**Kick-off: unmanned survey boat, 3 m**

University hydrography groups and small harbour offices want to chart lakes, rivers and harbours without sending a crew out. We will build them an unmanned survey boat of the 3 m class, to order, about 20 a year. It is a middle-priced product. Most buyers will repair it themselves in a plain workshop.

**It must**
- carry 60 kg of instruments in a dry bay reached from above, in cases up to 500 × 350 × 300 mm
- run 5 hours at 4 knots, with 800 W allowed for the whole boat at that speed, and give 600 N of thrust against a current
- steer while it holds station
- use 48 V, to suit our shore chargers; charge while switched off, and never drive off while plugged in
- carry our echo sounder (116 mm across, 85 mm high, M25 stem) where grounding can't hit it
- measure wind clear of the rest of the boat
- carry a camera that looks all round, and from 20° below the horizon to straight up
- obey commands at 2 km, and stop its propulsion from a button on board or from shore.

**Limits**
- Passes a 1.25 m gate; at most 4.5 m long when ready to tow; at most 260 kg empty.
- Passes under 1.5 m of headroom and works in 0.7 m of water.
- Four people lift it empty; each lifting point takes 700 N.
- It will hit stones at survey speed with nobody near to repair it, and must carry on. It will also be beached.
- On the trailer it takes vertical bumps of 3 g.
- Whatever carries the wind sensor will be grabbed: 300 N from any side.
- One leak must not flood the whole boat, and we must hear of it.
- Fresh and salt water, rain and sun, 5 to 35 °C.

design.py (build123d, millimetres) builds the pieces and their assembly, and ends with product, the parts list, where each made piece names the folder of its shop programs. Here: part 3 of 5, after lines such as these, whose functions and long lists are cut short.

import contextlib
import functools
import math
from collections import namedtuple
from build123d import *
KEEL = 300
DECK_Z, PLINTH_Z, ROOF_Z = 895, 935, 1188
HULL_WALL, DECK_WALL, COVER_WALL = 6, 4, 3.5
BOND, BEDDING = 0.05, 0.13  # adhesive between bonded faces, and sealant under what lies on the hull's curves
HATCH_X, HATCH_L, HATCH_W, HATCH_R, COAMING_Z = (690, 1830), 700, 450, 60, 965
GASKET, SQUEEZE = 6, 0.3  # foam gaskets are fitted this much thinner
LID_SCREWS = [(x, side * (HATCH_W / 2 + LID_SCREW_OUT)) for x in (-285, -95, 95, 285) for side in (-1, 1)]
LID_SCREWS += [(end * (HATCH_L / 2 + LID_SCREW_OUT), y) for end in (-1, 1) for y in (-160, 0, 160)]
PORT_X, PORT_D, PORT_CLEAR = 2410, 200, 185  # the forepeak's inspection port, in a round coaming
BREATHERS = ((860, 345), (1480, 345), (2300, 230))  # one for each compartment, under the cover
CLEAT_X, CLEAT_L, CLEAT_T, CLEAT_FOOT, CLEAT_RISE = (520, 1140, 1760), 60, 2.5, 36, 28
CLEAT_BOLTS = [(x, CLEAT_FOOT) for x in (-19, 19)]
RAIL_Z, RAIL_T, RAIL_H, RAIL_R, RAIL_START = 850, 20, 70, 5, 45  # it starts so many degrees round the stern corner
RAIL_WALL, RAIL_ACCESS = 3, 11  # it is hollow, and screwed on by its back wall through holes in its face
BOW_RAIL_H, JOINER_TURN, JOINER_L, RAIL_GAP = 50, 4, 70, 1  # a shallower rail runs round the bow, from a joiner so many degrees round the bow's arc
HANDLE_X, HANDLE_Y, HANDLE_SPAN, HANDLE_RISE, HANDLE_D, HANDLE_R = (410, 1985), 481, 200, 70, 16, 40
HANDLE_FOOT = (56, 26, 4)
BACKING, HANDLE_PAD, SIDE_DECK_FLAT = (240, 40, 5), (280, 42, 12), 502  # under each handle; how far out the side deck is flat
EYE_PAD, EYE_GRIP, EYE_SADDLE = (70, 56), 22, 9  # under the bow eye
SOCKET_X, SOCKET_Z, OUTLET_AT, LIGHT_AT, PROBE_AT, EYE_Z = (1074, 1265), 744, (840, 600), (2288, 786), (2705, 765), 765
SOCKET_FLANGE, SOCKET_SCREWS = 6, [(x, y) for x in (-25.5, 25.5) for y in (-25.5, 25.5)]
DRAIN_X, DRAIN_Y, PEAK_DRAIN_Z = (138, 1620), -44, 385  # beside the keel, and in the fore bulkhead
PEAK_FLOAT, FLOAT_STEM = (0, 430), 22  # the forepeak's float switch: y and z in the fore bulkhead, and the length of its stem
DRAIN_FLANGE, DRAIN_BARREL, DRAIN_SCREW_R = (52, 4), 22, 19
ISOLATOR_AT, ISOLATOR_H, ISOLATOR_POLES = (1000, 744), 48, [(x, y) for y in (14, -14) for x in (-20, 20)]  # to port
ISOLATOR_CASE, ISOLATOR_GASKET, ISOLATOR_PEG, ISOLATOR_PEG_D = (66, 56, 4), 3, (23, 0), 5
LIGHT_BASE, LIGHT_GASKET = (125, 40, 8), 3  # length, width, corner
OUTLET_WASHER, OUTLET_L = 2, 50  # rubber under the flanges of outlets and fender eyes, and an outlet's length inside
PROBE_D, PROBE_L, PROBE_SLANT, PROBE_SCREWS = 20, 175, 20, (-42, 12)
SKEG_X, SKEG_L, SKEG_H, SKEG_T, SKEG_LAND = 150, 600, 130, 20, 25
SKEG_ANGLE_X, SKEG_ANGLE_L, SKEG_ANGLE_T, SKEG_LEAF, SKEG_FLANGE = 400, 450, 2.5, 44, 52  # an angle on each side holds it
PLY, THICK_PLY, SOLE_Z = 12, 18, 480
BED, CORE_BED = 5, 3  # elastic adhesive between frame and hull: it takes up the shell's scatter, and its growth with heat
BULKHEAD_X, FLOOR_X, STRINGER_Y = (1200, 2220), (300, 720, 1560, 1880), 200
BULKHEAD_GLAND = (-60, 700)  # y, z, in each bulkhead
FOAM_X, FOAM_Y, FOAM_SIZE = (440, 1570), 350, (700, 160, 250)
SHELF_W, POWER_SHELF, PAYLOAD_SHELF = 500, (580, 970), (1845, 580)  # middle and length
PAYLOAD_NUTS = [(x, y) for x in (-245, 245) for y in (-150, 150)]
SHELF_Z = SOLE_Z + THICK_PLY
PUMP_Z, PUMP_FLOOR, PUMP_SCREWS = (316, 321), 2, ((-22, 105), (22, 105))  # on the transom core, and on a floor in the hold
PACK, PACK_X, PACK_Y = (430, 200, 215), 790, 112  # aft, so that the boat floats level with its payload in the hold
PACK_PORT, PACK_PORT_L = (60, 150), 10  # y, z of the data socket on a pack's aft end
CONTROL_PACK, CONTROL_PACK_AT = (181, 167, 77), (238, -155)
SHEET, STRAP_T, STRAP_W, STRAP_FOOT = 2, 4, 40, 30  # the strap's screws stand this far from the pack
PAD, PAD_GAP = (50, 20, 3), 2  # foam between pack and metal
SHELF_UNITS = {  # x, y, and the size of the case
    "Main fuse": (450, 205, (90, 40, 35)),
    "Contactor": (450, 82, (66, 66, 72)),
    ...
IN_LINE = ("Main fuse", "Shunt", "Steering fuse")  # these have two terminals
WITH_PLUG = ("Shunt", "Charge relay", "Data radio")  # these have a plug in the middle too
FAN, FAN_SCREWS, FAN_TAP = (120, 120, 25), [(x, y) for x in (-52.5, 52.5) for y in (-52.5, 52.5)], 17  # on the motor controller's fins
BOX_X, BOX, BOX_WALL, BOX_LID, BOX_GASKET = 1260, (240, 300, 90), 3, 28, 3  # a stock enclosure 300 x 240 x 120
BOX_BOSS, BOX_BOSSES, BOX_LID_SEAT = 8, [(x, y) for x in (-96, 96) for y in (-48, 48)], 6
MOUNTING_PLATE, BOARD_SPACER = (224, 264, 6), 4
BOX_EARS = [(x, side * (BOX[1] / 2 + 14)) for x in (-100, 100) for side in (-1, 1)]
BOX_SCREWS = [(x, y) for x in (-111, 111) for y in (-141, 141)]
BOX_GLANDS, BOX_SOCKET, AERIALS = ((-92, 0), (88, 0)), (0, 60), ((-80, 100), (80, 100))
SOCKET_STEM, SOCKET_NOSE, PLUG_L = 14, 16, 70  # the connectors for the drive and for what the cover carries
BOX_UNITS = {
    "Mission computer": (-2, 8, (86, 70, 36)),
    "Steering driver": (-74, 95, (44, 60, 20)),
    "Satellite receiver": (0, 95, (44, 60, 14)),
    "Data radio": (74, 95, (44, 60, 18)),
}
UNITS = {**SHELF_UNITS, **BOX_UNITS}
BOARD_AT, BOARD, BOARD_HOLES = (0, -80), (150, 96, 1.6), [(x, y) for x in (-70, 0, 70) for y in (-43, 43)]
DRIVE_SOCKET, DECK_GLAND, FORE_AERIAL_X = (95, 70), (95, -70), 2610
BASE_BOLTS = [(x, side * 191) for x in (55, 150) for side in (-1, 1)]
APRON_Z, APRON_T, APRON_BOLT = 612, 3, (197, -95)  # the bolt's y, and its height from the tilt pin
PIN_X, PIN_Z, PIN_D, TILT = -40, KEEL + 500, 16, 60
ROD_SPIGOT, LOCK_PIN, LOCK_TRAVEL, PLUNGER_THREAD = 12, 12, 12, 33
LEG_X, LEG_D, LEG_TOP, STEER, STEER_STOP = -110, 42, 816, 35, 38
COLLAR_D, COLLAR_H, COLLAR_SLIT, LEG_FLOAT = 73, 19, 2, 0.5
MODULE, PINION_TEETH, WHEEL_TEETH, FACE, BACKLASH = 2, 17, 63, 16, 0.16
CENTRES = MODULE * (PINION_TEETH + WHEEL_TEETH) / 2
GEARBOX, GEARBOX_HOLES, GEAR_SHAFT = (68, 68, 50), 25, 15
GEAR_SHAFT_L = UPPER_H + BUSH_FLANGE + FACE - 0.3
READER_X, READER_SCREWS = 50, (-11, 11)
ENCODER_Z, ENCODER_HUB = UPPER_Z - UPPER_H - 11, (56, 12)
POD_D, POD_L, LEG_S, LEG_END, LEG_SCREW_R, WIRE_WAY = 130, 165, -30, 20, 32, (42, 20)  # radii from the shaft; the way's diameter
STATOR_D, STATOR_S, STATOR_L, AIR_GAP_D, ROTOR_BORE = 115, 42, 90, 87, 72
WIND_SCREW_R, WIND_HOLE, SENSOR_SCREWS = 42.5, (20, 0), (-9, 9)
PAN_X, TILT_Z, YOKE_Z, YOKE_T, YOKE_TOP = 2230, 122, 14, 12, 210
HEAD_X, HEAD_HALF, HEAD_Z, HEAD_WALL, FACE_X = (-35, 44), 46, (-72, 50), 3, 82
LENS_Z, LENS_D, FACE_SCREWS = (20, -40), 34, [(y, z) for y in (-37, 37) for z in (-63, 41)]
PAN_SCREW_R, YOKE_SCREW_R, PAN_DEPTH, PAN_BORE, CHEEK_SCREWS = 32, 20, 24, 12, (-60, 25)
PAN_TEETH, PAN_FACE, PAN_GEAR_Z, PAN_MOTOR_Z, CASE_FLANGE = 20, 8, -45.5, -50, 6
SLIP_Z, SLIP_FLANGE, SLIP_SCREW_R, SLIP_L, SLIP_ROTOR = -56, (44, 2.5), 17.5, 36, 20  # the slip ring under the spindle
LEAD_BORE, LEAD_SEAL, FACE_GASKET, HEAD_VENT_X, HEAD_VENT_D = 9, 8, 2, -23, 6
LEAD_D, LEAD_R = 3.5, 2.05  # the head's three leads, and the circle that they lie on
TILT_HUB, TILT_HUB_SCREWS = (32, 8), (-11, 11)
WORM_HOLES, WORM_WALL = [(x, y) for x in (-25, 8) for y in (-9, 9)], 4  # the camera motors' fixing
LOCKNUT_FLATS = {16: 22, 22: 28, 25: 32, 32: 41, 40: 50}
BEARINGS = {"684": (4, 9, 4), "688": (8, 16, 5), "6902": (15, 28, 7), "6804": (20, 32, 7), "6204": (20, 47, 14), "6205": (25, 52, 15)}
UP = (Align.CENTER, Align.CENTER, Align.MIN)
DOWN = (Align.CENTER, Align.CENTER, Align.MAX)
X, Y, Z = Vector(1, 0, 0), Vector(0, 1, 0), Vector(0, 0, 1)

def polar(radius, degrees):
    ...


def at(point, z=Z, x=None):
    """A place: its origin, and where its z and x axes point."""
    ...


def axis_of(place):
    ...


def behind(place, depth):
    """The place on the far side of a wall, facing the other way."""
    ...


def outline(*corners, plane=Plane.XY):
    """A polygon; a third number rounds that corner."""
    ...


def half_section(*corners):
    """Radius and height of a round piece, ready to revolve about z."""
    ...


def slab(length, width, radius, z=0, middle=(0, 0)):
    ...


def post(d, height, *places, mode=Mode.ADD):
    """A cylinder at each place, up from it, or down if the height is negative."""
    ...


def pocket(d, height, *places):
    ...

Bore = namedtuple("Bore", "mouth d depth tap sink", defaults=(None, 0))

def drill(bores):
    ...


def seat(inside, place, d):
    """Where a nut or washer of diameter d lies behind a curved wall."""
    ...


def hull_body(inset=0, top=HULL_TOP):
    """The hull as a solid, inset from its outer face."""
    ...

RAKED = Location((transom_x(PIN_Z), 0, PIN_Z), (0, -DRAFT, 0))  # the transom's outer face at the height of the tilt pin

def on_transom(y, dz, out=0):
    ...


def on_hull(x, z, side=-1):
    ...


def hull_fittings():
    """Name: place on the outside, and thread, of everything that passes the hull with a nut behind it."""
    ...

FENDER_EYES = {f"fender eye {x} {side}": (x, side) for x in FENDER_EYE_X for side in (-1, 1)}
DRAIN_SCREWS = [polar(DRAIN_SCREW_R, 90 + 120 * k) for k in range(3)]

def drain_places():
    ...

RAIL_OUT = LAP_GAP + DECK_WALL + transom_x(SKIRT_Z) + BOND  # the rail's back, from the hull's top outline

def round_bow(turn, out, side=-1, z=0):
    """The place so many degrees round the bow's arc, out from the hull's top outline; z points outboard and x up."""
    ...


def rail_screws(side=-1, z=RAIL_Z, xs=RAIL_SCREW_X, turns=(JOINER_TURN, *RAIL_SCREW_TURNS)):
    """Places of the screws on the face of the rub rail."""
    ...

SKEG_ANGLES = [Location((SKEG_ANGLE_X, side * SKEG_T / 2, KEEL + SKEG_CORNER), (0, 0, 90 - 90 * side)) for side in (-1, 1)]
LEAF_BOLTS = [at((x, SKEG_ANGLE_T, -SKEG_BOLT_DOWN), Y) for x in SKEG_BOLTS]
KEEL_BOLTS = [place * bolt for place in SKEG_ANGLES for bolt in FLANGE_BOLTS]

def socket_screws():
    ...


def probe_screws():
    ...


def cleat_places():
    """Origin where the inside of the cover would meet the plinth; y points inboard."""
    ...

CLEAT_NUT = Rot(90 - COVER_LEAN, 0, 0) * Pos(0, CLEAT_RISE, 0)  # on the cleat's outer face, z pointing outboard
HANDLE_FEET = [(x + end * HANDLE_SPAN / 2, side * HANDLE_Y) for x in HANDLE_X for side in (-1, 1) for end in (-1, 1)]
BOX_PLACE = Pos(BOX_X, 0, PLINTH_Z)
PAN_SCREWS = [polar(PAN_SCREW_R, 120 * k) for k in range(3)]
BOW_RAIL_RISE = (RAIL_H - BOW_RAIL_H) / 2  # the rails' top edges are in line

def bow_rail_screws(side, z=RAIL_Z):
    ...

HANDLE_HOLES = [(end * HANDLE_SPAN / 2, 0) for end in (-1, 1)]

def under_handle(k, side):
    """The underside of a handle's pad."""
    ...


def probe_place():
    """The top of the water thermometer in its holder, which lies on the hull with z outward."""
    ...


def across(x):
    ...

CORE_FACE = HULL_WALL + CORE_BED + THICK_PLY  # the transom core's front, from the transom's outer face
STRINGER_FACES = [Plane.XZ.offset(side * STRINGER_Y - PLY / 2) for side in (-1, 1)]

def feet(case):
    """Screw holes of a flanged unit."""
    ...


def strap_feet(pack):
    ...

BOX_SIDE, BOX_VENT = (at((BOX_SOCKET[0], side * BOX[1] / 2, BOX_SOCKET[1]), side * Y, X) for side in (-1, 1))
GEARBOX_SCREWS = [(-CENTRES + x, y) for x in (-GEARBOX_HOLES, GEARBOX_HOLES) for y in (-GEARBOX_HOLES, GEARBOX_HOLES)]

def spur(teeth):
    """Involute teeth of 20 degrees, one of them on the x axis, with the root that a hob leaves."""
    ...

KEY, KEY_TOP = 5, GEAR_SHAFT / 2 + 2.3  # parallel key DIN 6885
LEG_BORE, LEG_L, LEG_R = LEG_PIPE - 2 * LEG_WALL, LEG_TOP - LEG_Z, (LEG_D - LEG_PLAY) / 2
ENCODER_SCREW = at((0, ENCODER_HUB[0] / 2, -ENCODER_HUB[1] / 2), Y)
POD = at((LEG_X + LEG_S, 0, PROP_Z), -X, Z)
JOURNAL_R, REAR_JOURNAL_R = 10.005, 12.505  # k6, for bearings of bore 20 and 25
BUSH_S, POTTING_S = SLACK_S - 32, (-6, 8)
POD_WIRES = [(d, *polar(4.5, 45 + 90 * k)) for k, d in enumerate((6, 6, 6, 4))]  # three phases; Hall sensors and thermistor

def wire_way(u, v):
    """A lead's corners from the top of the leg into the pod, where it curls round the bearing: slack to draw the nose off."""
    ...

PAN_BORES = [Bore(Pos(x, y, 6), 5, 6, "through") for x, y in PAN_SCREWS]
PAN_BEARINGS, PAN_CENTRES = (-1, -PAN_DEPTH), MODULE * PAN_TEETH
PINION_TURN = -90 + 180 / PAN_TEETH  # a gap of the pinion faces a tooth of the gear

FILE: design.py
def make_pan_housing():
    """A bearing 6804 slides into each end, and is set in retaining compound."""
    r, upper, lower = BEARINGS["6804"][1] / 2 + 0.012, PAN_BEARINGS[0], PAN_BEARINGS[1] + BEARINGS["6804"][2]
    inside = [(r + 0.5, -PAN_DEPTH), (r, 0.5 - PAN_DEPTH), (r, lower), (14.5, lower), (14.5, upper), (r, upper), (r, 5.5)]
    with BuildPart() as housing:
        revolve(half_section((r + 0.5, 6), (39, 6), (40, 5), (40, 0), (24, 0), (24, 0.5 - PAN_DEPTH), (23.5, -PAN_DEPTH), *inside))
        drill(PAN_BORES)
    return housing.part


YOKE_SCREWS = [polar(YOKE_SCREW_R, 120 * k) for k in range(3)]
SPINDLE_BORES = [*(Bore(Pos(x, y, YOKE_Z), 4, 6, "through") for x, y in YOKE_SCREWS), Bore(at((10, 0, PAN_GEAR_Z + PAN_FACE / 2), X), 4.1, 6)]


def make_pan_spindle():
    """Hollow for the camera's leads. The groove takes a circlip DIN 471 20 x 1.2; the gear's set screw enters the cross hole."""
    low, clip = PAN_GEAR_Z, -PAN_DEPTH
    outside = [(27.5, YOKE_Z), (28, YOKE_Z - 0.5), (28, 8), (11.7, 8), (11.7, 6), (JOURNAL_R, 6), (JOURNAL_R, clip), (9.5, clip), (9.5, clip - 1.3), (9.99, clip - 1.3), (9.99, low + 0.6), (9.4, low)]
    with BuildPart() as spindle:
        revolve(half_section(*outside, (PAN_BORE / 2, low), (PAN_BORE / 2, YOKE_Z)))
        drill(SPINDLE_BORES)
    return spindle.part


PAN_GEARS = {"gear": (20.03, 34), "pinion": (6.03, 20)}  # bore and hub


def pan_gear_bores(kind):
    bore, hub = PAN_GEARS[kind]
    return [Bore(at((hub / 2, 0, PAN_FACE / 2), X), 4, (hub - bore) / 2 + 0.5, "through")]


def make_pan_gear(kind):
    """Its hub stands on z = 0, with the teeth above."""
    bore, hub = PAN_GEARS[kind]
    with BuildPart() as gear:
        extrude(Pos(0, 0, PAN_FACE) * spur(PAN_TEETH), PAN_FACE)
        post(hub, PAN_FACE)
        pocket(bore, 2 * PAN_FACE)
        drill(pan_gear_bores(kind))
    return gear.part


PAN_MOTOR = Pos(-PAN_CENTRES, 0, PAN_MOTOR_Z)
SLIP_SCREWS = [polar(SLIP_SCREW_R, 120 * k) for k in range(3)]
PAN_PINION = Location((-PAN_CENTRES, 0, PAN_GEAR_Z), (0, 0, PINION_TURN))


def make_pan_case():
    """Hangs under the roof, piloted on the pan housing: it shuts in the gears and carries the motor and the slip ring."""
    top, floor, room = -COVER_WALL, PAN_MOTOR_Z + WORM_WALL, 48.6

    def body(grow, low, mode):
        post(room + 2 * grow, top - low, (0, 0, low), (-PAN_CENTRES, 0, low), mode=mode)
        extrude(slab(30 + 2 * grow, 28 + 2 * grow, 5 + grow, low, (-PAN_CENTRES - 15, 0)), top - low, mode=mode)

    with BuildPart() as case:
        body(2.4, PAN_MOTOR_Z, Mode.ADD)
        post(78, -CASE_FLANGE, (0, 0, top))
        body(0, floor, Mode.SUBTRACT)
        pocket(5.5, -CASE_FLANGE, *[(x, y, top) for x, y in PAN_SCREWS])
        post(SLIP_FLANGE[0], PAN_MOTOR_Z - SLIP_Z, (0, 0, SLIP_Z))
        pocket(20, floor - SLIP_Z, (0, 0, SLIP_Z))
        pocket(2.4, 8.5, *[(x, y, SLIP_Z) for x, y in SLIP_SCREWS])
        pocket(5, 40, PAN_PINION * at((0, 0, PAN_FACE / 2 + 0.1), X))  # for the key of the set screw
        drill(worm_bores(PAN_MOTOR))
    return case.part


def worm_bores(motor):
    """Holes for a camera motor in the wall that it is screwed to."""
    outside = motor * Pos(0, 0, WORM_WALL)
    return [Bore(outside, 11, WORM_WALL), *(Bore(outside * Pos(x, y, 0), 3.4, WORM_WALL, sink=6.8) for x, y in WORM_HOLES)]


CHEEK_IN = HEAD_HALF + 2
TILT_AXIS = at((0, 0, TILT_Z), Y, Z)
HUB_PLACE = at((0, -CHEEK_IN, TILT_Z), -Y, Z)


def yoke_cheek(side):
    """A side of the yoke, with its two slots."""
    face = Plane.XZ.offset(-side * (CHEEK_IN + YOKE_T / 2))
    with BuildPart() as cheek:
        extrude(outline((-100, YOKE_Z, 4), (45, YOKE_Z, 4), (45, YOKE_TOP, 30), (-26, YOKE_TOP, 30), plane=face), YOKE_T / 2, both=True)
        fillet(cheek.faces().sort_by(Axis.Y)[0 if side < 0 else -1].edges(), 3)
        with BuildSketch(face):
            for x, z, length in ((-26, 36, 64), (-16, 76, 46)):
                with Locations((x, z)):
                    SlotOverall(length, 16)
        extrude(amount=YOKE_T, both=True, mode=Mode.SUBTRACT)
    return cheek.part


def make_camera_yoke():
    with BuildPart() as yoke:
        add(yoke_cheek(-1))
        extrude(outline((-88, -CHEEK_IN - 2), (40, -CHEEK_IN - 2), (40, CHEEK_IN), (-88, CHEEK_IN), plane=Plane.XY.offset(YOKE_Z)), 10)
        pocket(4.5, 10, *[(x, y, YOKE_Z) for x, y in YOKE_SCREWS])
        pocket(8.5, 5, *[(x, y, YOKE_Z + 6) for x, y in YOKE_SCREWS])
        pocket(3.4, -18, *[at((x, CHEEK_IN, YOKE_Z + 5), Y) for x in CHEEK_SCREWS])
        pocket(LEAD_BORE, 10, (0, 0, YOKE_Z))
        pocket(TILT_HUB[0] + 0.4, TILT_HUB[1], HUB_PLACE)
        pocket(8, TILT_HUB[1] + 1, HUB_PLACE)
        drill([Bore(HUB_PLACE * Pos(0, y, YOKE_T), 3.4, YOKE_T - TILT_HUB[1], sink=6.8) for y in TILT_HUB_SCREWS])
    return yoke.part


TILT_HUB_BORES = [Bore(at((TILT_HUB[0] / 2, 0, TILT_HUB[1] / 2), X), 4, TILT_HUB[0] / 2 - 2.5, "through"), *(Bore(Pos(0, y, TILT_HUB[1]), 3, TILT_HUB[1], "through") for y in TILT_HUB_SCREWS)]


def make_tilt_hub():
    """Holds the tilt motor's shaft by a set screw on its flat."""
    with BuildPart() as hub:
        post(*TILT_HUB)
        pocket(6.03, TILT_HUB[1])
        drill(TILT_HUB_BORES)
    return hub.part


def make_yoke_cheek():
    with BuildPart() as cheek:
        add(yoke_cheek(1))
        pocket(19.96, YOKE_T, TILT_AXIS * Pos(0, 0, CHEEK_IN))  # for a tilt bush
        pocket(4.5, YOKE_T, *[at((x, CHEEK_IN, YOKE_Z + 5), Y) for x in CHEEK_SCREWS])
    return cheek.part


TILT_MOTOR = at((0, WORM_WALL - HEAD_HALF, 0), -Y, Z)


def head_section(x, inset):
    with BuildSketch(Plane.YZ.offset(x)) as sketch:
        with Locations((0, sum(HEAD_Z) / 2)):
            RectangleRounded(2 * (HEAD_HALF - inset), HEAD_Z[1] - HEAD_Z[0] - 2 * inset, 9 - inset)
    return sketch.sketch


def make_camera_head():
    """Origin on the tilt axis. It holds its own motor, and its lead leaves through the hollow trunnion."""
    back, front = HEAD_X
    with BuildPart() as head:
        extrude(head_section(back, 0), front - back)
        fillet(head.faces().sort_by(Axis.X)[0].edges(), 5)
        extrude(head_section(back + HEAD_WALL, HEAD_WALL), front - back, mode=Mode.SUBTRACT)
        for y, z in FACE_SCREWS:
            with Locations((front - 7, y * 1.03, z + math.copysign(1, z))):
                Box(14, 11, 11)
        pocket(2.4, -12, *[at((front, y, z), X) for y, z in FACE_SCREWS])
        post(PIN_D - 0.3, 12, at((0, HEAD_HALF, 0), Y))
        pocket(LEAD_BORE, 20, at((0, HEAD_HALF - 5, 0), Y))
        with Locations(TILT_MOTOR * Pos(-8.5, 0, 0)):
            Box(46, 32, 2, align=UP)  # the motor's seat
        drill(worm_bores(TILT_MOTOR))
        pocket(HEAD_VENT_D, HEAD_WALL, (HEAD_VENT_X, 0, HEAD_Z[0]))  # it breathes through a membrane
    return head.part


FACE_BACK, FACE_SEAT, FACE_ROOM = HEAD_X[1] + (1 - SQUEEZE) * FACE_GASKET, HEAD_X[1] + 5, (60, HEAD_Z[1] - HEAD_Z[0] - 8)


def make_face_gasket():
    middle = (0, sum(HEAD_Z) / 2)
    with BuildPart() as gasket:
        extrude(slab(2 * HEAD_HALF, HEAD_Z[1] - HEAD_Z[0], 9, middle=middle), FACE_GASKET)
        extrude(slab(*FACE_ROOM, 1, middle=middle), FACE_GASKET, mode=Mode.SUBTRACT)
        pocket(3.2, FACE_GASKET, *FACE_SCREWS)
    return gasket.part


HEAD_LEADS = [polar(LEAD_R, 180 + 120 * k) for k in range(3)]  # tilt motor and two cameras


def make_lead_seal():
    """Sealant round the head's three leads, in the yoke's floor and in the trunnion."""
    with BuildPart() as seal:
        post(LEAD_BORE - 2 * BOND, LEAD_SEAL)
        pocket(LEAD_D + 0.2, LEAD_SEAL, (0, 0), *HEAD_LEADS)
    return seal.part


def make_camera_face():
    with BuildPart() as face:
        extrude(head_section(FACE_BACK, 0), FACE_X - FACE_BACK)
        fillet(face.faces().sort_by(Axis.X)[-1].edges(), 4)
        with Locations((HEAD_X[1], 0, sum(HEAD_Z) / 2)):
            Box(2 * (FACE_X - HEAD_X[1] - 14), *FACE_ROOM, mode=Mode.SUBTRACT)
        with Locations((FACE_X, 0, sum(LENS_Z) / 2)):
            Box(16, 2 * HEAD_HALF, 6, mode=Mode.SUBTRACT)  # rain groove between the windows
        pocket(LENS_D + 0.1, -20, *[at((FACE_X, 0, z), X) for z in LENS_Z])
        pocket(3.2, 10, *[at((HEAD_X[1], y, z), X) for y, z in FACE_SCREWS])
        pocket(7, 40, *[at((FACE_SEAT, y, z), X) for y, z in FACE_SCREWS])
    return face.part


# ---------------------------------------------------------------- standard parts


def hexagon(across_flats, height, z=0, mode=Mode.ADD):
    with BuildSketch(Plane.XY.offset(z)) as sketch:
        RegularPolygon(across_flats / 2, 6, major_radius=False)
    extrude(sketch.sketch, height, mode=mode)


def shank(d, length, point=0):
    """Outline of a screw's shank, from the head to the axis."""
    return [(d / 2, point - length), (0.3, -length), (0, -length)] if point else [(d / 2, 0.12 * d - length), (0.38 * d, -length), (0, -length)]


def make_cap_screw(d, length):
    r = {3: 5.5, 4: 7, 5: 8.5, 6: 10, 8: 13}[d] / 2
    with BuildPart() as screw:
        revolve(half_section((0, d), (0.9 * r, d), (r, 0.9 * d), (r, 0), (d / 2, 0), *shank(d, length)))
        hexagon({3: 2.5, 4: 3, 5: 4, 6: 5, 8: 6}[d], -0.55 * d, d, Mode.SUBTRACT)
    return screw.part


def make_button_screw(d, length):
    r, high = 0.95 * d, 0.55 * d
    with BuildPart() as screw:
        revolve(half_section((0, high), (0.55 * r, high, 0.5 * d), (r, 0.2 * high), (r, 0), (d / 2, 0), *shank(d, length)))
        hexagon({4: 2.5, 5: 3}[d], -0.3 * d, high, Mode.SUBTRACT)
    return screw.part


def make_countersunk_screw(d, length):
    with BuildPart() as screw:
        revolve(half_section((0, 0), (1.12 * d, 0), (d / 2, -0.62 * d), *shank(d, length)))
        hexagon({3: 2, 4: 2.5, 5: 3, 8: 5}[d], -0.4 * d, 0, Mode.SUBTRACT)
    return screw.part


def make_set_screw(d, length):
    with BuildPart() as screw:
        revolve(half_section((0, 0), (d / 2, 0), *shank(d, length)))
        hexagon(d / 2, -0.5 * d, 0, Mode.SUBTRACT)
    return screw.part


def make_hexagon_bolt(d, length):
    with BuildPart() as bolt:
        hexagon(*{6: (10, 4), 10: (16, 6.4)}[d])
        revolve(half_section((0, 0), (d / 2, 0), *shank(d, length)))
    return bolt.part


def make_tapping_screw(d, length):
    r, high = 0.95 * d, 0.83 * d
    with BuildPart() as screw:
        revolve(half_section((0, high), (r, high, 0.4 * d), (r, 0), (d / 2, 0), *shank(d, length, 0.8 * d)))
        with Locations((0, 0, high)):
            for turn in (0, 90):
                Box(d, 0.2 * d, 0.4 * d, rotation=(0, 0, turn), align=DOWN, mode=Mode.SUBTRACT)
    return screw.part


def make_rail_screw(d, length):
    high = 0.7 * d
    with BuildPart() as screw:
        revolve(half_section((0, high), (d, high, 0.4 * d), (d, 0), (d / 2, 0), *shank(d, length)))
        with Locations((0, 0, high)):
            for turn in (0, 90):
                Box(d, 0.2 * d, 0.4 * d, rotation=(0, 0, turn), align=DOWN, mode=Mode.SUBTRACT)
    return screw.part


def make_thumb_screw():
    with BuildPart() as screw:
        revolve(half_section((0, 15), (12, 15, 0.6), (12, 10, 0.6), (6, 10, 1), (6, 0), (3, 0), *shank(6, 20)))
    return screw.part


def make_nut(d):
    flats, body, high = {4: (7, 3.2, 5), 5: (8, 4.7, 6.2), 6: (10, 5.2, 7), 8: (13, 6.8, 9.2), 10: (16, 8.4, 11.4), 12: (18, 10.8, 14.4)}[d]
    with BuildPart() as nut:
        hexagon(flats, body)
        post(0.9 * flats, high)
        pocket(d, high)
    return nut.part


def make_ring(bore, d, high):
    with BuildPart() as ring:
        post(d, high)
        pocket(bore, high)
    return ring.part


def make_locknut(d):
    with BuildPart() as nut:
        hexagon(LOCKNUT_FLATS[d], 6)
        pocket(d, 6)
    return nut.part


def make_thin_nut():
    with BuildPart() as nut:
        hexagon(30, 10)
        pocket(20, 10)
    return nut.part


def make_flanged_nut(d, barrel, length, flange_d, flange, end=0):
    """A tee nut, rivet nut or clinch nut: flange on z = 0, barrel down; end closes it."""
    with BuildPart() as nut:
        post(flange_d, flange)
        post(barrel, -length - end)
        pocket(d, -length - flange, (0, 0, flange))
    return nut.part


def make_bearing_ring(size, outer):
    bore, d, width = BEARINGS[size]
    race = bore + 0.32 * (d - bore)
    return make_ring(race + 0.6, d, width) if outer else make_ring(bore, race, width)

def make_circlip(bore, d, thick, gap):
    with BuildPart() as clip:
        add(make_ring(bore, d, thick))
        Box(d, gap, thick, align=(Align.MIN, Align.CENTER, Align.MIN), mode=Mode.SUBTRACT)
    return clip.part


def make_rod(d, length):
    with BuildPart() as rod:
        post(d, length)
        chamfer(rod.edges().filter_by(GeomType.CIRCLE), min(0.1 * d, 0.06 * length))
    return rod.part


def make_o_ring(bore, cord):
    with BuildPart() as ring:
        Torus((bore + cord) / 2, cord / 2)
    return ring.part


def make_shaft_seal():
    with BuildPart() as seal:
        revolve(half_section((10.3, 0), (17.55, 0), (17.55, 7), (15.5, 7), (15.5, 1.5), (12.5, 1.5), (12.5, 6), (10.6, 6), (9.8, 4.8), (10.8, 3)))
    return seal.part


def make_parallel_key():
    with BuildPart() as key:
        with BuildSketch(Plane.YZ):
            SlotOverall(FACE, KEY, rotation=90)
        extrude(amount=KEY)
    return key.part


# ---------------------------------------------------------------- bought units


def stem(d, length, bore=8, high=0):
    """The threaded tail of a fitting, with the way for its lead."""
    post(d, -length)
    if bore:
        pocket(bore, length + high, (0, 0, -length))


def make_gland(d, high, thread):
    with BuildPart() as gland:
        hexagon(d + 6, 7)
        revolve(half_section((0, 7), (d / 2, 7), (d / 2, 10), (d / 2 + 4, 10), (d / 2 + 4, high, 4), (0, high)))
        stem(d, thread, d - 7, high)
        post(d - 7, 3, (0, 0, high - 8))  # the seal, which each cable pierces
    return gland.part


def make_hull_socket():
    with BuildPart() as socket:
        extrude(slab(62, 62, 5), SOCKET_FLANGE)
        extrude(slab(52, 52, 14, SOCKET_FLANGE), -3, mode=Mode.SUBTRACT)
        extrude(slab(46, 46, 11, 3), 4)  # the flap
        post(7, 24, at((-12, 24.5, 5.5), X))  # its hinge
        extrude(slab(22, 6, 2, 7, (0, -22)), 2)  # its lip
        stem(25, 22, 12, -10)
        pocket(4.5, SOCKET_FLANGE, *SOCKET_SCREWS)
    return socket.part


def make_through_hull():
    with BuildPart() as fitting:
        revolve(half_section((0, 4), (15, 4), (18, 1), (18, 0), (0, 0)))
        post(19, -OUTLET_L)
        stem(25, 25, 15, 4)
        pocket(15, -OUTLET_L)
        post(15, -1.5, (0, 0, -10))  # the non-return flap
    return fitting.part


DRAIN_THREAD = DRAIN_FLANGE[1] + HULL_WALL


def make_drain_socket():
    """A garboard drain: its flange lies on z = 0, and its barrel ends flush with the inside of the hull."""
    with BuildPart() as socket:
        post(*DRAIN_FLANGE)
        stem(DRAIN_BARREL, HULL_WALL, 16, DRAIN_FLANGE[1])
        drill([Bore(Pos(x, y, DRAIN_FLANGE[1]), 5.5, DRAIN_FLANGE[1], sink=11.3) for x, y in DRAIN_SCREWS])
    return socket.part


def make_drain_plug():
    with BuildPart() as plug:
        post(26, 3)
        hexagon(14, 6, 3)
        stem(16, DRAIN_THREAD, 0)
    return plug.part


def make_fender_eye():
    with BuildPart() as eye:
        post(32, 3)
        with BuildSketch(Plane.XZ):
            with Locations((0, 14)):
                Circle(13)
                Circle(7, mode=Mode.SUBTRACT)
        extrude(amount=5, both=True)
        stem(16, 16, 0)
    return eye.part


def make_vent_plug():
    with BuildPart() as plug:
        post(10, 2)
        stem(HEAD_VENT_D - 0.2, HEAD_WALL + 1, 3.5, 1)
    return plug.part


def make_breather():
    with BuildPart() as breather:
        hexagon(38, 6)
        post(36, 14)
        stem(32, 12, 24, 8)
    return breather.part


def make_inspection_ring():
    with BuildPart() as ring:
        post(PORT_D + 30, 5)
        stem(PORT_D - 2 * BOND, 20, PORT_CLEAR, 5)
    return ring.part


def make_inspection_lid():
    with BuildPart() as lid:
        post(PORT_D, 4, (0, 0, 5))
        post(PORT_CLEAR - 0.1, -20, (0, 0, 5))
        for side in (-1, 1):
            extrude(slab(40, 100, 15, 9, (side * 30, 0)), -18, mode=Mode.SUBTRACT)  # for the fingers
    return lid.part


def make_side_light():
    with BuildPart() as light:
        extrude(slab(*LIGHT_BASE), 28)
        fillet(light.edges().group_by(Axis.Z)[-1], 5)
        extrude(slab(80, 20, 6, 28), 2)  # the lens
        stem(16, 22)
    return light.part


def make_echo_sounder():
    with BuildPart() as sounder:
        revolve(half_section((0, 85), (58, 85, 6), (58, 0), (0, 0)))
        stem(25, 28)
    return sounder.part


def make_bow_eye():
    with BuildPart() as eye:
        post(26, 5)
        with BuildSketch(Plane.XZ):
            with Locations((0, 44)):
                SlotOverall(86, 54, rotation=90)
                SlotOverall(58, 26, rotation=90, mode=Mode.SUBTRACT)
        extrude(amount=10, both=True)
        stem(12, 50, 0)
    return eye.part


def make_beacon():
    with BuildPart() as beacon:
        revolve(half_section((0, 74), (44, 74, 8), (44, 14), (46, 14), (46, 0), (0, 0)))
        stem(16, 18)
    return beacon.part


def make_vent():
    with BuildPart() as vent:
        hexagon(22, 7)
        revolve(half_section((0, 38), (13, 38, 6), (13, 22), (8, 22), (8, 7), (0, 7)))
        stem(16, 12, 10, 20)
    return vent.part


def make_panel_socket(d):
    with BuildPart() as socket:
        post(d + 10, 4)
        post(d, SOCKET_NOSE)
        stem(d, SOCKET_STEM, 0)
    return socket.part


def make_cable_plug(d):
    r = d / 2
    with BuildPart() as plug:
        revolve(half_section((0, PLUG_L), (r - 1, PLUG_L, 2), (r + 2, 30), (r + 6, 30, 2), (r + 6, 5), (r, 5), (r, SOCKET_NOSE), (0, SOCKET_NOSE)))
    return plug.part


def make_satellite_aerial():
    with BuildPart() as aerial:
        revolve(half_section((0, 40), (30, 40, 40), (50, 18, 6), (50, 8), (22, 0), (0, 0)))
        stem(16, 18)
    return aerial.part


def make_radio_aerial():
    with BuildPart() as aerial:
        revolve(half_section((0, 115), (5, 115, 4), (7, 14), (11, 10), (11, 0), (0, 0)))
        stem(16, 14)
    return aerial.part


def make_stop_button():
    with BuildPart() as button:
        revolve(half_section((0, 39), (20, 39, 9), (20, 20, 1.5), (9, 20), (9, 11), (14.7, 11), (14.7, 0), (0, 0)))
        stem(22, 13, 0)
    return button.part


def make_stop_contacts():
    with BuildPart() as contacts:
        extrude(slab(30, 30, 2, -13), -6)
        extrude(slab(20, 38, 1, -19), -28)
    return contacts.part


def make_isolator():
    """Its case lies inside the hull; stem and key pass out through it, and a peg takes the key's torque."""
    with BuildPart() as switch:
        extrude(slab(*ISOLATOR_CASE), ISOLATOR_H - 8)
        post(ISOLATOR_PEG_D, -8, ISOLATOR_PEG)
        post(10, -8, *[(x, y, ISOLATOR_H) for x, y in ISOLATOR_POLES])
        stem(25, 15, 0)
        extrude(slab(22, 8, 3, -15), -20)
    return switch.part


def make_water_probe():
    with BuildPart() as probe:
        revolve(half_section((0, 0), (PROBE_D / 2, 0), (PROBE_D / 2, 40 - PROBE_L), (PROBE_D / 2 + 2, 38 - PROBE_L), (PROBE_D / 2 + 2, -PROBE_L, 4), (0, -PROBE_L)))
        pocket(14, 3, (0, 0, -PROBE_L))  # its window looks down at the water
    return probe.part


def make_bilge_pump():
    """Its bracket's back lies on x = 0."""
    with BuildPart() as pump:
        post(72, 40, (-38, 0, 0))
        post(56, 88, (-38, 0, 0))
        post(19, 60, at((-38, 0, 24), Y))
        with Locations((0, 0, 5)):
            Box(3, 62, 112, align=(Align.MAX, Align.CENTER, Align.MIN))
        pocket(5.3, 3, *[at((0, y, z), -X) for y, z in PUMP_SCREWS])
    return pump.part


def make_float_switch():
    """Goes through a wall, with its float on the wet side."""
    with BuildPart() as switch:
        post(24, 5)
        post(14, 30)
        post(18, 45, (0, 0, 28))
        stem(16, FLOAT_STEM)
    return switch.part


def pack_poles(pack):
    return [(30 - pack[0] / 2, side * max(0.3 * pack[1], STRAP_W / 2 + 9), pack[2]) for side in (1, -1)]


PACK_SOCKET = at((-PACK[0] / 2, *PACK_PORT), X)


def make_pack(pack):
    with BuildPart() as battery:
        Box(*pack, align=UP)
        fillet(battery.edges(), 5)
        post(12, 12, *[(x, y, z - 2) for x, y, z in pack_poles(pack)])
        if pack == PACK:
            post(14, -PACK_PORT_L, PACK_SOCKET)
    return battery.part


def make_battery_pad():
    with BuildPart() as pad:
        Box(*PAD, align=UP)
    return pad.part


def unit_poles(name):
    """Terminals on a unit's case: the first takes the supply."""
    length, width, height = UNITS[name][2]
    if width > 100:
        return [(length / 2 - 15, 30, height), (length / 2 - 15, -30, height), *((15 - length / 2, y, height) for y in (-45, -15, 15, 45)), (length / 2 - 15, 0, height)]
    return [(end * 0.32 * length, y * width, height) for end in (1, -1) for y in ((0,) if name in IN_LINE else (0.24, -0.24))] + [(0, 0, height)] * (name in WITH_PLUG)


def make_unit(name, kind="plain"):
    """A flanged electrical unit."""
    small = name in BOX_UNITS
    length, width, height = case = UNITS[name][2]
    with BuildPart() as unit:
        extrude(slab(length + (24 if small else 28), width, 4), 3)
        extrude(slab(length, width, width / 2 - 1 if kind == "round" else 3), height)
        if kind == "finned":
            with Locations((0, 0, height)):
                with GridLocations(0, 9, 1, int(width / 9) - 1):
                    Box(0.45 * length, 5, 0.25 * height, align=DOWN, mode=Mode.SUBTRACT)
        if kind == "blown":
            with Locations((0, 0, height)):
                with GridLocations(9, 0, 11, 1):
                    Box(5, width, 0.4 * height, align=DOWN, mode=Mode.SUBTRACT)
            pocket(4, -FAN_TAP, *[(x, y, height) for x, y in FAN_SCREWS])
        post(9, 8, *unit_poles(name))
        pocket(3.2 if small else 5.3, 3, *feet(case))
    return unit.part


def make_fan():
    side, _, depth = FAN
    with BuildPart() as fan:
        extrude(slab(side, side, 6), depth)
        pocket(side - 4.4, depth)
        post(42, depth)
        with Locations((0, 0, depth / 2)):
            with PolarLocations(39, 7):
                Box(39, 18, 1.2, rotation=(45, 0, 0))
        pocket(4.3, depth, *FAN_SCREWS)
    return fan.part


def make_index_plunger():
    with BuildPart() as body:
        hexagon(22, 10)
        stem(20, PLUNGER_THREAD, LOCK_PIN + 0.06, 10)
    return body.part


def make_plunger_pin():
    r, tip = LOCK_PIN / 2, -PLUNGER_THREAD - LOCK_TRAVEL
    with BuildPart() as pin:
        revolve(half_section((0, 42), (16.5, 42, 7), (16.5, 29, 3), (10, 22), (10, 10), (r, 10), (r, tip + 1), (r - 1, tip), (0, tip)))
    return pin.part


KEY_PLACE = Pos(GEAR_SHAFT / 2 - 3, 0, GEAR_SHAFT_L - FACE / 2 - 2)


def make_steering_motor():
    length, width, height = GEARBOX
    with BuildPart() as motor:
        extrude(slab(length, width, 8), -height)
        post(52, 105, at((0, width / 2 - 5, -27), Y))
        pocket(GEAR_SHAFT + 0.1, -30)
        pocket(6, -12, *[(x + CENTRES, y) for x, y in GEARBOX_SCREWS])
    return motor.part


def make_steering_shaft():
    with BuildPart() as shaft:
        post(GEAR_SHAFT, GEAR_SHAFT_L + 29.9, (0, 0, -29.9))
        add(KEY_PLACE * make_parallel_key(), mode=Mode.SUBTRACT)
        pocket(5, -14, (0, 0, GEAR_SHAFT_L))
    return shaft.part


def make_encoder_ring():
    """The set screw in its hub enters a hole in the leg, which sets its height and its zero."""
    with BuildPart() as ring:
        post(80, 8)
        post(ENCODER_HUB[0], -ENCODER_HUB[1])
        pocket(LEG_D, 8 + ENCODER_HUB[1], (0, 0, -ENCODER_HUB[1]))
        pocket(5, -10, ENCODER_SCREW)
    return ring.part


COLLAR_SCREW = at((-(LEG_D + COLLAR_D) / 4, 8, COLLAR_H / 2), Y)


def make_leg_collar():
    """Clamped to the leg with a feeler gauge between it and the lower bush, which sets the leg's end float."""
    with BuildPart() as collar:
        add(make_ring(2 * LEG_R, COLLAR_D, COLLAR_H))
        Box(COLLAR_D, COLLAR_SLIT, COLLAR_H, align=(Align.MAX, Align.CENTER, Align.MIN), mode=Mode.SUBTRACT)
        pocket(13.5, COLLAR_D, COLLAR_SCREW)
        pocket(8.5, -COLLAR_SCREW.position.Y, COLLAR_SCREW)
        pocket(8, -COLLAR_D, COLLAR_SCREW)
    return collar.part


def make_leg_grommet():
    with BuildPart() as grommet:
        revolve(half_section((8, -10), (LEG_BORE / 2 + 0.1, -10), (LEG_BORE / 2 + 0.1, 0), (19, 0), (19, 3, 1), (8, 3, 2)))
    return grommet.part


def make_encoder_reader():
    with BuildPart() as reader:
        extrude(slab(17, 30, 2, middle=(-0.5, 0)), -14)
        pocket(3.3, -14, *[(0, y) for y in READER_SCREWS])
    return reader.part


def make_stator():
    with BuildPart() as stack:
        add(make_ring(AIR_GAP_D, STATOR_D, STATOR_L))
        with PolarLocations(AIR_GAP_D / 2, 24):
            Box(2.4, 1.2, STATOR_L, align=UP, mode=Mode.SUBTRACT)
    return stack.part


def make_windings():
    with BuildPart() as windings:
        for z, way in ((0, -1), (STATOR_L, 1)):
            revolve(half_section((AIR_GAP_D / 2 + 1.3, z), (STATOR_D / 2 - 2.8, z), (STATOR_D / 2 - 2.8, z + 6.5 * way, 2), (AIR_GAP_D / 2 + 1.3, z + 6.5 * way, 2)))
    return windings.part


def make_rotor():
    with BuildPart() as rotor:
        add(make_ring(ROTOR_BORE, AIR_GAP_D - 1.2, STATOR_L + 4))
        with PolarLocations(AIR_GAP_D / 2 - 0.6, 28):
            Box(7, 0.5, STATOR_L + 4, align=UP, mode=Mode.SUBTRACT)
    return rotor.part


def make_potting():
    """Resin round the four wires in the pod's cable bush."""
    with BuildPart() as potting:
        post(WIRE_WAY[1] - 2.04, POTTING_S[1] - POTTING_S[0], (WIRE_WAY[0], 0, POTTING_S[0]))
        for d, u, v in POD_WIRES:
            start, end = wire_way(u, v)[1:3]
            pocket(d + 0.1, (end - start).length, POD.inverse() * at(start, end - start))
    return potting.part


def make_anode():
    with BuildPart() as anode:
        revolve(half_section((0, 12), (23, 12, 9), (25, 0), (0, 0)))
        stem(8, 20, 0)
    return anode.part


def make_angle_sensor():
    with BuildPart() as sensor:
        extrude(slab(14, 25, 2), 2)
        extrude(slab(6, 6, 0.5), 5)
        pocket(3.2, 2, *[(0, y) for y in SENSOR_SCREWS])
    return sensor.part


def make_worm_motor():
    """Mounting face on z = 0, motor toward -x."""
    with BuildPart() as motor:
        extrude(slab(46, 32, 3, middle=(-8.5, 0)), -25)
        post(10, 0.8)
        post(24.4, 35, at((-31, 0, -12.5), -X))
        post(22, -6, (0, 0, -25))  # the absolute encoder, on the output shaft's end
        pocket(6.1, 40, (0, 0, -25))
        pocket(3, -5, *WORM_HOLES)
    return motor.part


def make_slip_ring():
    with BuildPart() as ring:
        post(SLIP_FLANGE[0], -SLIP_FLANGE[1])
        post(22, -SLIP_L)
        pocket(PAN_BORE - 2, -10)
        pocket(3.2, -SLIP_FLANGE[1], *SLIP_SCREWS)
    return ring.part


def make_slip_rotor():
    with BuildPart() as rotor:
        post(PAN_BORE - 2.1, -SLIP_ROTOR - 9.9, (0, 0, SLIP_ROTOR))
    return rotor.part


def make_worm_shaft():
    with BuildPart() as shaft:
        post(6, 39, (0, 0, -25))
        with Locations((5.5, 0, 3)):
            Box(6, 6, 11, align=UP, mode=Mode.SUBTRACT)
    return shaft.part


def make_camera_module():
    with BuildPart() as camera:
        revolve(half_section((0, -2), (13, -2), (14, 0), (LENS_D / 2, 0), (LENS_D / 2, -50), (0, -50)))
    return camera.part


# ---------------------------------------------------------------- places, joins and order of assembly

# Every screw that passes a shell is bedded in sealant, and every screw in metal takes thread locker; neither is listed
PLACES, BODIES, JOINS, ORDER = {}, {"hull": []}, [], [[]]
STANDARDS = {"Cap screw": "ISO4762", "Button screw": "ISO7380", "Countersunk screw": "ISO10642", "Set screw": "ISO4026", "Hexagon bolt": "ISO4017", "Tapping screw": "TAPPING"}


def copies(piece, shape):
    return [place * shape for place in PLACES[piece]]


def put(piece, place, body="hull"):
    PLACES.setdefault(piece, []).append(place)
    BODIES.setdefault(body, []).append(name := f"{piece}-{len(PLACES[piece])}")
    return name


def step(names, *moves, **words):
    """One step of the order; moves lead from the place outward."""
    moves = [[round(v, 4) for v in move] for move in moves]
    way = {"path": moves} if len(moves) > 1 else {"from": [round(v, 5) for v in Vector(moves[0]).normalized()], "travel": round(Vector(moves[0]).length)} if moves else {}
    ORDER[-1].append({"put": names, **way, **words})


def fit(piece, place, *moves, body="hull", **joins):
    """Puts one copy in; joins name the copies that it is glued, pressed or welded to."""
    step([name := put(piece, place, body)], *moves)
    for kind, others in joins.items():
        JOINS.extend([name, other, kind] for other in ([others] if isinstance(others, str) else others))
    return name


def drive_in(piece, places, travel=80, body="hull", **joins):
    """Puts in screws, nuts or washers, each along its own axis."""
    return [fit(piece, place, axis_of(place) * travel, body=body, **joins) for place in places]


def bearing(size, place, way, inner, outer):
    """inner, outer: the body that each ring belongs to."""
    rings = [put(f"Bearing {size} {'ZZ' if size in ('684', '688') else '2RS'} {ring} ring", place, body) for ring, body in (("inner", inner), ("outer", outer))]
    step(rings, way)
    return rings


def join(kind, first, *others):
    JOINS.extend([first, other, kind] for other in others)


@contextlib.contextmanager
def group(name, *moves):
    """What is built aside, and then goes in as one."""
    ORDER.append([])
    yield
    steps = ORDER.pop()
    ORDER[-1].append({"group": name, "steps": steps})
    step([f"@{name}"], *moves)


def panel_unit(piece, place, wall, d, travel=60, **joins):
    """A fitting through a flat wall, and its locknut."""
    drive_in(piece, [place], travel, **joins)
    drive_in(f"Locknut M{d}", [behind(place, wall)], 40)


def isolator_place():
    return seat(hull_body(HULL_WALL), hull_fittings()["isolator"][0], ISOLATOR_CASE[0]) * Pos(0, 0, (1 - SQUEEZE) * ISOLATOR_GASKET)


def outlet_place(key):
    """Of an outlet or a fender eye, whose washer is squeezed by a fifth."""
    return hull_fittings()[key][0] * Pos(0, 0, 0.8 * OUTLET_WASHER - BEDDING)


def fit_drain(place, wall, screw, nut_place):
    """The socket is bedded and bolted on for good; its plug turns out and in from the one side."""
    face, spots = Pos(0, 0, DRAIN_FLANGE[1]), [place * Pos(x, y, 0) for x, y in DRAIN_SCREWS]
    drive_in("Drain socket", [place], 30, glue=wall)
    drive_in(screw, [spot * face * Pos(0, 0, -0.05) for spot in spots], 40)
    drive_in("Nut M5", map(nut_place, spots), 30)
    drive_in("Drain plug", [place * face], 30)


def fit_out_hull():
    hull, inside, fittings = fit("Hull", Pos()), hull_body(HULL_WALL), hull_fittings()
    with group("skeg", -Z * 100):
        skeg = fit("Skeg", at((SKEG_X, SKEG_T / 2, KEEL), -Y, X))
        angles = [fit("Skeg angle", place, Plane(place).y_dir * 30) for place in SKEG_ANGLES]
        drive_in("Hexagon bolt M6x35", bolts := [SKEG_ANGLES[0] * bolt for bolt in LEAF_BOLTS])
        drive_in("Nut M6", [behind(bolt, SKEG_T + 2 * SKEG_ANGLE_T) for bolt in bolts])
    join("glue", hull, skeg, *angles)  # bedded in sealant
    drive_in("Hexagon bolt M6x20", KEEL_BOLTS)
    drive_in("Penny washer M6", seats := [seat(inside, bolt, 30) for bolt in KEEL_BOLTS])
    drive_in("Nut M6", [place * Pos(0, 0, 1.5) for place in seats])
    for piece, key in (("Charge socket", "charge socket"), ("Hull socket", "data socket"), ("Echo sounder", "sounder")):
        place, d = fittings[key]
        drive_in(piece, [place], 140, glue=hull)  # bedded in sealant
        drive_in(f"Locknut M{d}", [seat(inside, place, 1.16 * LOCKNUT_FLATS[d])], 60)
    drive_in("Button screw M4x20", [place * Pos(0, 0, SOCKET_FLANGE) for place in socket_screws()])
    drive_in("Nut M4", [seat(inside, place, 8.1) for place in socket_screws()])
    for place in drain_places():
        fit_drain(place, hull, "Countersunk screw M5x20", lambda spot: seat(inside, spot, 9.3))
    for piece, washer, keys in (("Through hull", "Outlet washer", ("outlet", "hold outlet")), ("Fender eye", "Eye washer", FENDER_EYES)):
        for key in keys:
            place, d = fittings[key]
            with group(key, axis_of(place) * 70):
                fit(piece, outlet_place(key))
                drive_in(washer, [behind(outlet_place(key), 0)], 60)
            drive_in(f"Locknut M{d}", [seat(inside, place, 1.16 * LOCKNUT_FLATS[d])], 60)
    for side in ("starboard", "port"):
        place, d = fittings[f"{side} light"]
        base = place * Pos(0, 0, (1 - SQUEEZE) * LIGHT_GASKET - BEDDING)
        with group(f"{side} light", axis_of(place) * 60):
            light = fit("Side light", base)
            drive_in("Light gasket", [behind(base, 0)], 40, glue=light)
        drive_in(f"Locknut M{d}", [seat(inside, place, 1.16 * LOCKNUT_FLATS[d])], 60)
    with group("isolator", axis_of(isolator_place()) * 80):
        switch = fit("Isolator", isolator_place())
        drive_in("Isolator gasket", [behind(isolator_place(), 0)], 50, glue=switch)
    drive_in("Locknut M25", [fittings["isolator"][0]])
    eye = fittings["eye"][0]
    drive_in("Eye pad", [eye], -80, glue=hull)
    drive_in("Eye saddle", [eye], glue=hull)  # bedded in sealant
    drive_in("Bow eye", [eye * Pos(0, 0, EYE_SADDLE)])
    drive_in("Large washer M12", [behind(eye, EYE_GRIP)])
    drive_in("Nut M12", [behind(eye, EYE_GRIP + 3)])
    holder = on_hull(*PROBE_AT)
    with group("probe", axis_of(holder) * 60):
        fit("Probe holder", holder)
        fit("Water probe", holder * probe_place(), -axis_of(holder * probe_place()) * 70, glue="Probe holder-1")
    join("glue", "Probe holder-1", hull)  # sealant round the lead's hole
    drive_in("Tapping screw 4.8x19", [seat(inside, place, 9.1) for place in probe_screws()])


PUMPS = [RAKED * Location((CORE_FACE, 0, PUMP_Z[0] - PIN_Z), (0, 0, 180)), Pos(FLOOR_X[PUMP_FLOOR], 0, PUMP_Z[1])]


def build_frame():
    """The adhesive is laid on first, and the plywood is set into it."""
    down = Z * 700
    for name in (core_bed := put("Transom bed", RAKED * Location(across(HULL_WALL + BOND))), bed := put("Frame bed", Pos())):
        step([name], in_place="poured")
        join("glue", name, "Hull-1")
    with group("transom core", X * 30, down):
        core = fit("Transom core", RAKED * Location(across(HULL_WALL + CORE_BED)))
        drive_in("Tee nut M8", [behind(on_transom(side * APRON_BOLT[0], APRON_BOLT[1]), CORE_FACE) for side in (-1, 1)], press=core)
        fit("Drive pad", RAKED * Location(across(CORE_FACE)), X * 40, glue=core)
    join("glue", core, core_bed)
    bulkheads = []
    for k, (piece, x) in enumerate(zip(("Aft bulkhead", "Fore bulkhead"), BULKHEAD_X)):
        with group(piece.lower(), down):
            bulkheads.append(fit(piece, Location(across(x))))
            panel_unit("Gland M32", at((x + PLY, *BULKHEAD_GLAND), X), PLY, 32)
            if k:  # the forepeak drains into the hold
                fit_drain(at((x + PLY, 0, PEAK_DRAIN_Z), X, Y), bulkheads[k], "Countersunk screw M5x25", lambda spot: behind(spot, PLY))
                panel_unit("Float switch", at((x + PLY, *PEAK_FLOAT), X), PLY, 16, glue=bulkheads[k])  # bedded in sealant
    join("glue", bed, *bulkheads)
    floors = [fit(piece, Location(across(x)), down, glue=bed) for piece, x in zip(("Stern floor", "Aft floor", "Mid floor", "Fore floor"), FLOOR_X)]
    stringers = [[fit(piece, Location(face), down, glue=[bed, bulkheads[k], *floors[2 * k : 2 * k + 2]]) for face in STRINGER_FACES] for k, piece in enumerate(("Aft stringer", "Fore stringer"))]
    for place in PUMPS:
        fit("Bilge pump", place, Z * 100, -Plane(place).x_dir * 20, down)
        drive_in("Tapping screw 4.8x13", [place * at((-3, y, z), -X) for y, z in PUMP_SCREWS])
    for k, x in enumerate(FOAM_X):
        for side in (-1, 1):
            fit("Buoyancy block", Pos(x, side * FOAM_Y, SOLE_Z), down, glue=floors[2 * k : 2 * k + 2])
    strap_nuts = [(PACK_X + x, side * PACK_Y) for side in (-1, 1) for x, _ in strap_feet(PACK)]
    payload_nuts = [(PAYLOAD_SHELF[0] + x, y) for x, y in PAYLOAD_NUTS]
    for k, (piece, middle, nuts) in enumerate((("Power shelf", POWER_SHELF[0], strap_nuts), ("Payload shelf", PAYLOAD_SHELF[0], payload_nuts))):
        with group(piece.lower(), down):
            shelf = fit(piece, Pos(middle, 0, SOLE_Z))
            drive_in("Tee nut M8", [at((x, y, SOLE_Z), -Z) for x, y in nuts], press=shelf)
        join("glue", shelf, *stringers[k])


def pack_place(side):
    return Pos(PACK_X, side * PACK_Y, SHELF_Z + SHEET)


def unit_place(name):
    if name in SHELF_UNITS:
        return Pos(*SHELF_UNITS[name][:2], SHELF_Z)
    return MOUNTING_FACE * Pos(*BOX_UNITS[name][:2], 0)


FAN_PLACE = unit_place("Motor controller") * Pos(0, 0, UNITS["Motor controller"][2][2])
CONTROL_PACK_PLACE = Pos(*CONTROL_PACK_AT, SHELF_Z + SHEET)
MOUNTING_FACE = BOX_PLACE * Pos(0, 0, BOX_WALL + BOX_BOSS + MOUNTING_PLATE[2])
BOARD_PLACE = MOUNTING_FACE * Pos(*BOARD_AT, BOARD_SPACER)
BOX_LID_PLACE = BOX_PLACE * Pos(0, 0, BOX[2] + (1 - SQUEEZE) * BOX_GASKET)


def cradle(place, pack, tray, battery, strap):
    """A pack in its tray and under its strap, with foam pads on five sides."""
    x, y, z = pack[0] / 2 + PAD_GAP, pack[1] / 2 + PAD_GAP, pack[2] + PAD_GAP
    tray = fit(tray, place * Pos(0, 0, -SHEET), Z * 500)
    drive_in("Battery pad", [place * at((0, side * y, 20), -side * Y, X) for side in (-1, 1)], 20, glue=tray)
    battery = fit(battery, place, Z * 500)
    with group(f"strap of {battery}", Z * 500):
        strap = fit(strap, place)
        drive_in("Battery pad", [place * pad for end in (-1, 1) for pad in (at((end * x, 0, z / 2), -end * X, Z), at((end * (x - 35), 0, z), -Z, X))], 20, glue=strap)


def fit_power():
    for place in map(pack_place, (-1, 1)):
        cradle(place, PACK, "Battery tray", "Drive battery", "Battery strap")
        drive_in("Cap screw M8x25", [place * Pos(x, y, STRAP_T) for x, y in strap_feet(PACK)])
    cradle(CONTROL_PACK_PLACE, CONTROL_PACK, "Small battery tray", "Control battery", "Small battery strap")
    drive_in("Tapping screw 4.8x19", [CONTROL_PACK_PLACE * Pos(x, y, SHEET) for x, y in strap_feet(CONTROL_PACK)])
    for name, (_, _, case) in SHELF_UNITS.items():
        fit(name, unit_place(name), Z * 500)
        drive_in("Tapping screw 4.8x19", [unit_place(name) * Pos(x, y, 3) for x, y in feet(case)])
    fit("Fan", FAN_PLACE, Z * 500)
    drive_in("Cap screw M4x40", [FAN_PLACE * Pos(x, y, FAN[2]) for x, y in FAN_SCREWS])


def fit_control_box():
    with group("control box", Z * 60):
        box = fit("Control box", BOX_PLACE)
        with group("mounting plate", Z * 120):
            fit("Mounting plate", MOUNTING_FACE * Pos(0, 0, -MOUNTING_PLATE[2]))
            drive_in("Board spacer", [BOARD_PLACE * Pos(x, y, -BOARD_SPACER) for x, y in BOARD_HOLES], 20)
            fit("Autopilot board", BOARD_PLACE, Z * 40)
            drive_in("Tapping screw 2.9x13", [BOARD_PLACE * Pos(x, y, BOARD[2]) for x, y in BOARD_HOLES])
            for name, (_, _, case) in BOX_UNITS.items():
                fit(name, unit_place(name), Z * 60)
                drive_in("Tapping screw 2.9x9.5", [unit_place(name) * Pos(x, y, 3) for x, y in feet(case)])
        drive_in("Tapping screw 2.9x13", [MOUNTING_FACE * Pos(x, y, 0) for x, y in BOX_BOSSES], 120)
        panel_unit("Box socket", BOX_PLACE * BOX_SIDE, BOX_WALL, 32)
        panel_unit("Breather", BOX_PLACE * BOX_VENT, BOX_WALL, 32)
    join("glue", box, "Deck-1")  # bedded in butyl sealant round its glands and screws
    ears = [BOX_PLACE * Pos(x, y, 5) for x, y in BOX_EARS]
    drive_in("Button screw M5x16", ears)
    drive_in("Nut M5", [behind(place, 5 + DECK_WALL) for place in ears])
    for x, y in BOX_GLANDS:
        panel_unit("Gland M32", BOX_PLACE * Pos(x, y, BOX_WALL), BOX_WALL + DECK_WALL, 32, 130)
    fit("Box gasket", BOX_PLACE * Pos(0, 0, BOX[2]), Z * 30, glue=box)
    with group("box lid", Z * 50):
        fit("Box lid", BOX_LID_PLACE)
        for x, y in AERIALS:
            panel_unit("Radio aerial", BOX_LID_PLACE * Pos(x, y, BOX_LID), BOX_WALL, 16)
    drive_in("Button screw M4x16", [BOX_LID_PLACE * Pos(x, y, BOX_LID_SEAT) for x, y in BOX_SCREWS])


def fit_deck():
    """The adhesive is laid on first, and the deck is set down into it."""
    bonds = [put("Deck bond", Pos()), *(put(f"{end} bulkhead bond", Location(across(x))) for end, x in zip(("Aft", "Fore"), BULKHEAD_X))]
    for bond, ground in zip(bonds, ("Hull-1", "Aft bulkhead-1", "Fore bulkhead-1")):
        step([bond], in_place="poured")
        join("glue", bond, ground)
    with group("deck", Z * 200):
        deck, under = fit("Deck", Pos()), DECK_Z - DECK_WALL
        for side in (-1, 1):
            spots = [(x, y) for x, y in BASE_BOLTS if y * side > 0]
            pad = fit("Deck pad", Pos(0, spots[0][1], under - THICK_PLY), -Z * 100, glue=deck)
            drive_in("Tee nut M8", [at((x, y, under - THICK_PLY), -Z) for x, y in spots], press=pad)
            for k, (x, piece) in enumerate(zip(HANDLE_X, ("Aft handle pad", "Fore handle pad"))):
                with group(f"handle {x} {side}", Z * 60):
                    handle = fit("Handle", at((x, side * HANDLE_Y, DECK_Z + BEDDING + HANDLE_FOOT[2]), -Y, X))
                    drive_in("Handle foot", [Pos(x + u, side * HANDLE_Y, DECK_Z + BEDDING) for u, _ in HANDLE_HOLES], -20, weld=handle)  # a TIG fillet all round
                fit(piece, under_handle(k, side) if side > 0 else behind(under_handle(k, side), -HANDLE_PAD[2]), -Z * 100, glue=deck)
                fit("Handle backing", under_handle(k, side) * Pos(0, 0, -BACKING[2]), -Z * 100)
        drive_in("Cap screw M8x40", [at((x, y, under - HANDLE_PAD[2] - BACKING[2]), -Z) for x, y in HANDLE_FEET])
        drive_in("Rivet nut M6", [Pos(hatch + x, y, PLINTH_Z) for hatch in HATCH_X for x, y in LID_SCREWS], crimp=deck)
        for k, place in enumerate(cleat_places()):
            with group(f"cleat {k + 1}", Z * 50):
                cleat = fit("Cover cleat", place)
                drive_in("Clinch nut M5", [behind(place * CLEAT_NUT, CLEAT_T)], 20, press=cleat)
            bolts = [place * Pos(x, y, CLEAT_T) for x, y in CLEAT_BOLTS]
            drive_in("Button screw M5x16", bolts)
            drive_in("Nut M5", [behind(bolt, CLEAT_T + DECK_WALL) for bolt in bolts])
        panel_unit("Drive socket", Pos(*DRIVE_SOCKET, DECK_Z), DECK_WALL, 40)
        panel_unit("Gland M32", Pos(*DECK_GLAND, DECK_Z), DECK_WALL, 32)
        for x, y in BREATHERS:
            panel_unit("Breather", Pos(x, y, PLINTH_Z), DECK_WALL, 32)
        step([ring := put("Inspection ring", port := Pos(PORT_X, 0, COAMING_Z + BEDDING)), put("Inspection lid", port)], Z * 40)
        join("glue", ring, deck)
        panel_unit("Satellite aerial", Pos(FORE_AERIAL_X, 0, PLINTH_Z), DECK_WALL, 16)
        fit_control_box()
    join("glue", deck, *bonds)
    drive_in("Drive plug", [Pos(*DRIVE_SOCKET, DECK_Z)], 30)
    fit("Bow rail", Pos(0, 0, RAIL_Z + BOW_RAIL_RISE), X * 1100, glue=deck)  # the rails are bedded in sealant, which shuts their screw holes
    for side, joiner in ((-1, "Starboard rail joiner"), (1, "Port rail joiner")):
        fit("Rub rail", Location((0, 0, RAIL_Z), (90 + 90 * side, 0, 0)), Y * side * 200, glue=deck)
        drive_in(joiner, [round_bow(JOINER_TURN, RAIL_OUT - BOND, side, RAIL_Z)])
        drive_in("Rail screw", [place * Pos(0, 0, RAIL_WALL - RAIL_T) for place in rail_screws(side, turns=[JOINER_TURN]) + bow_rail_screws(side)])
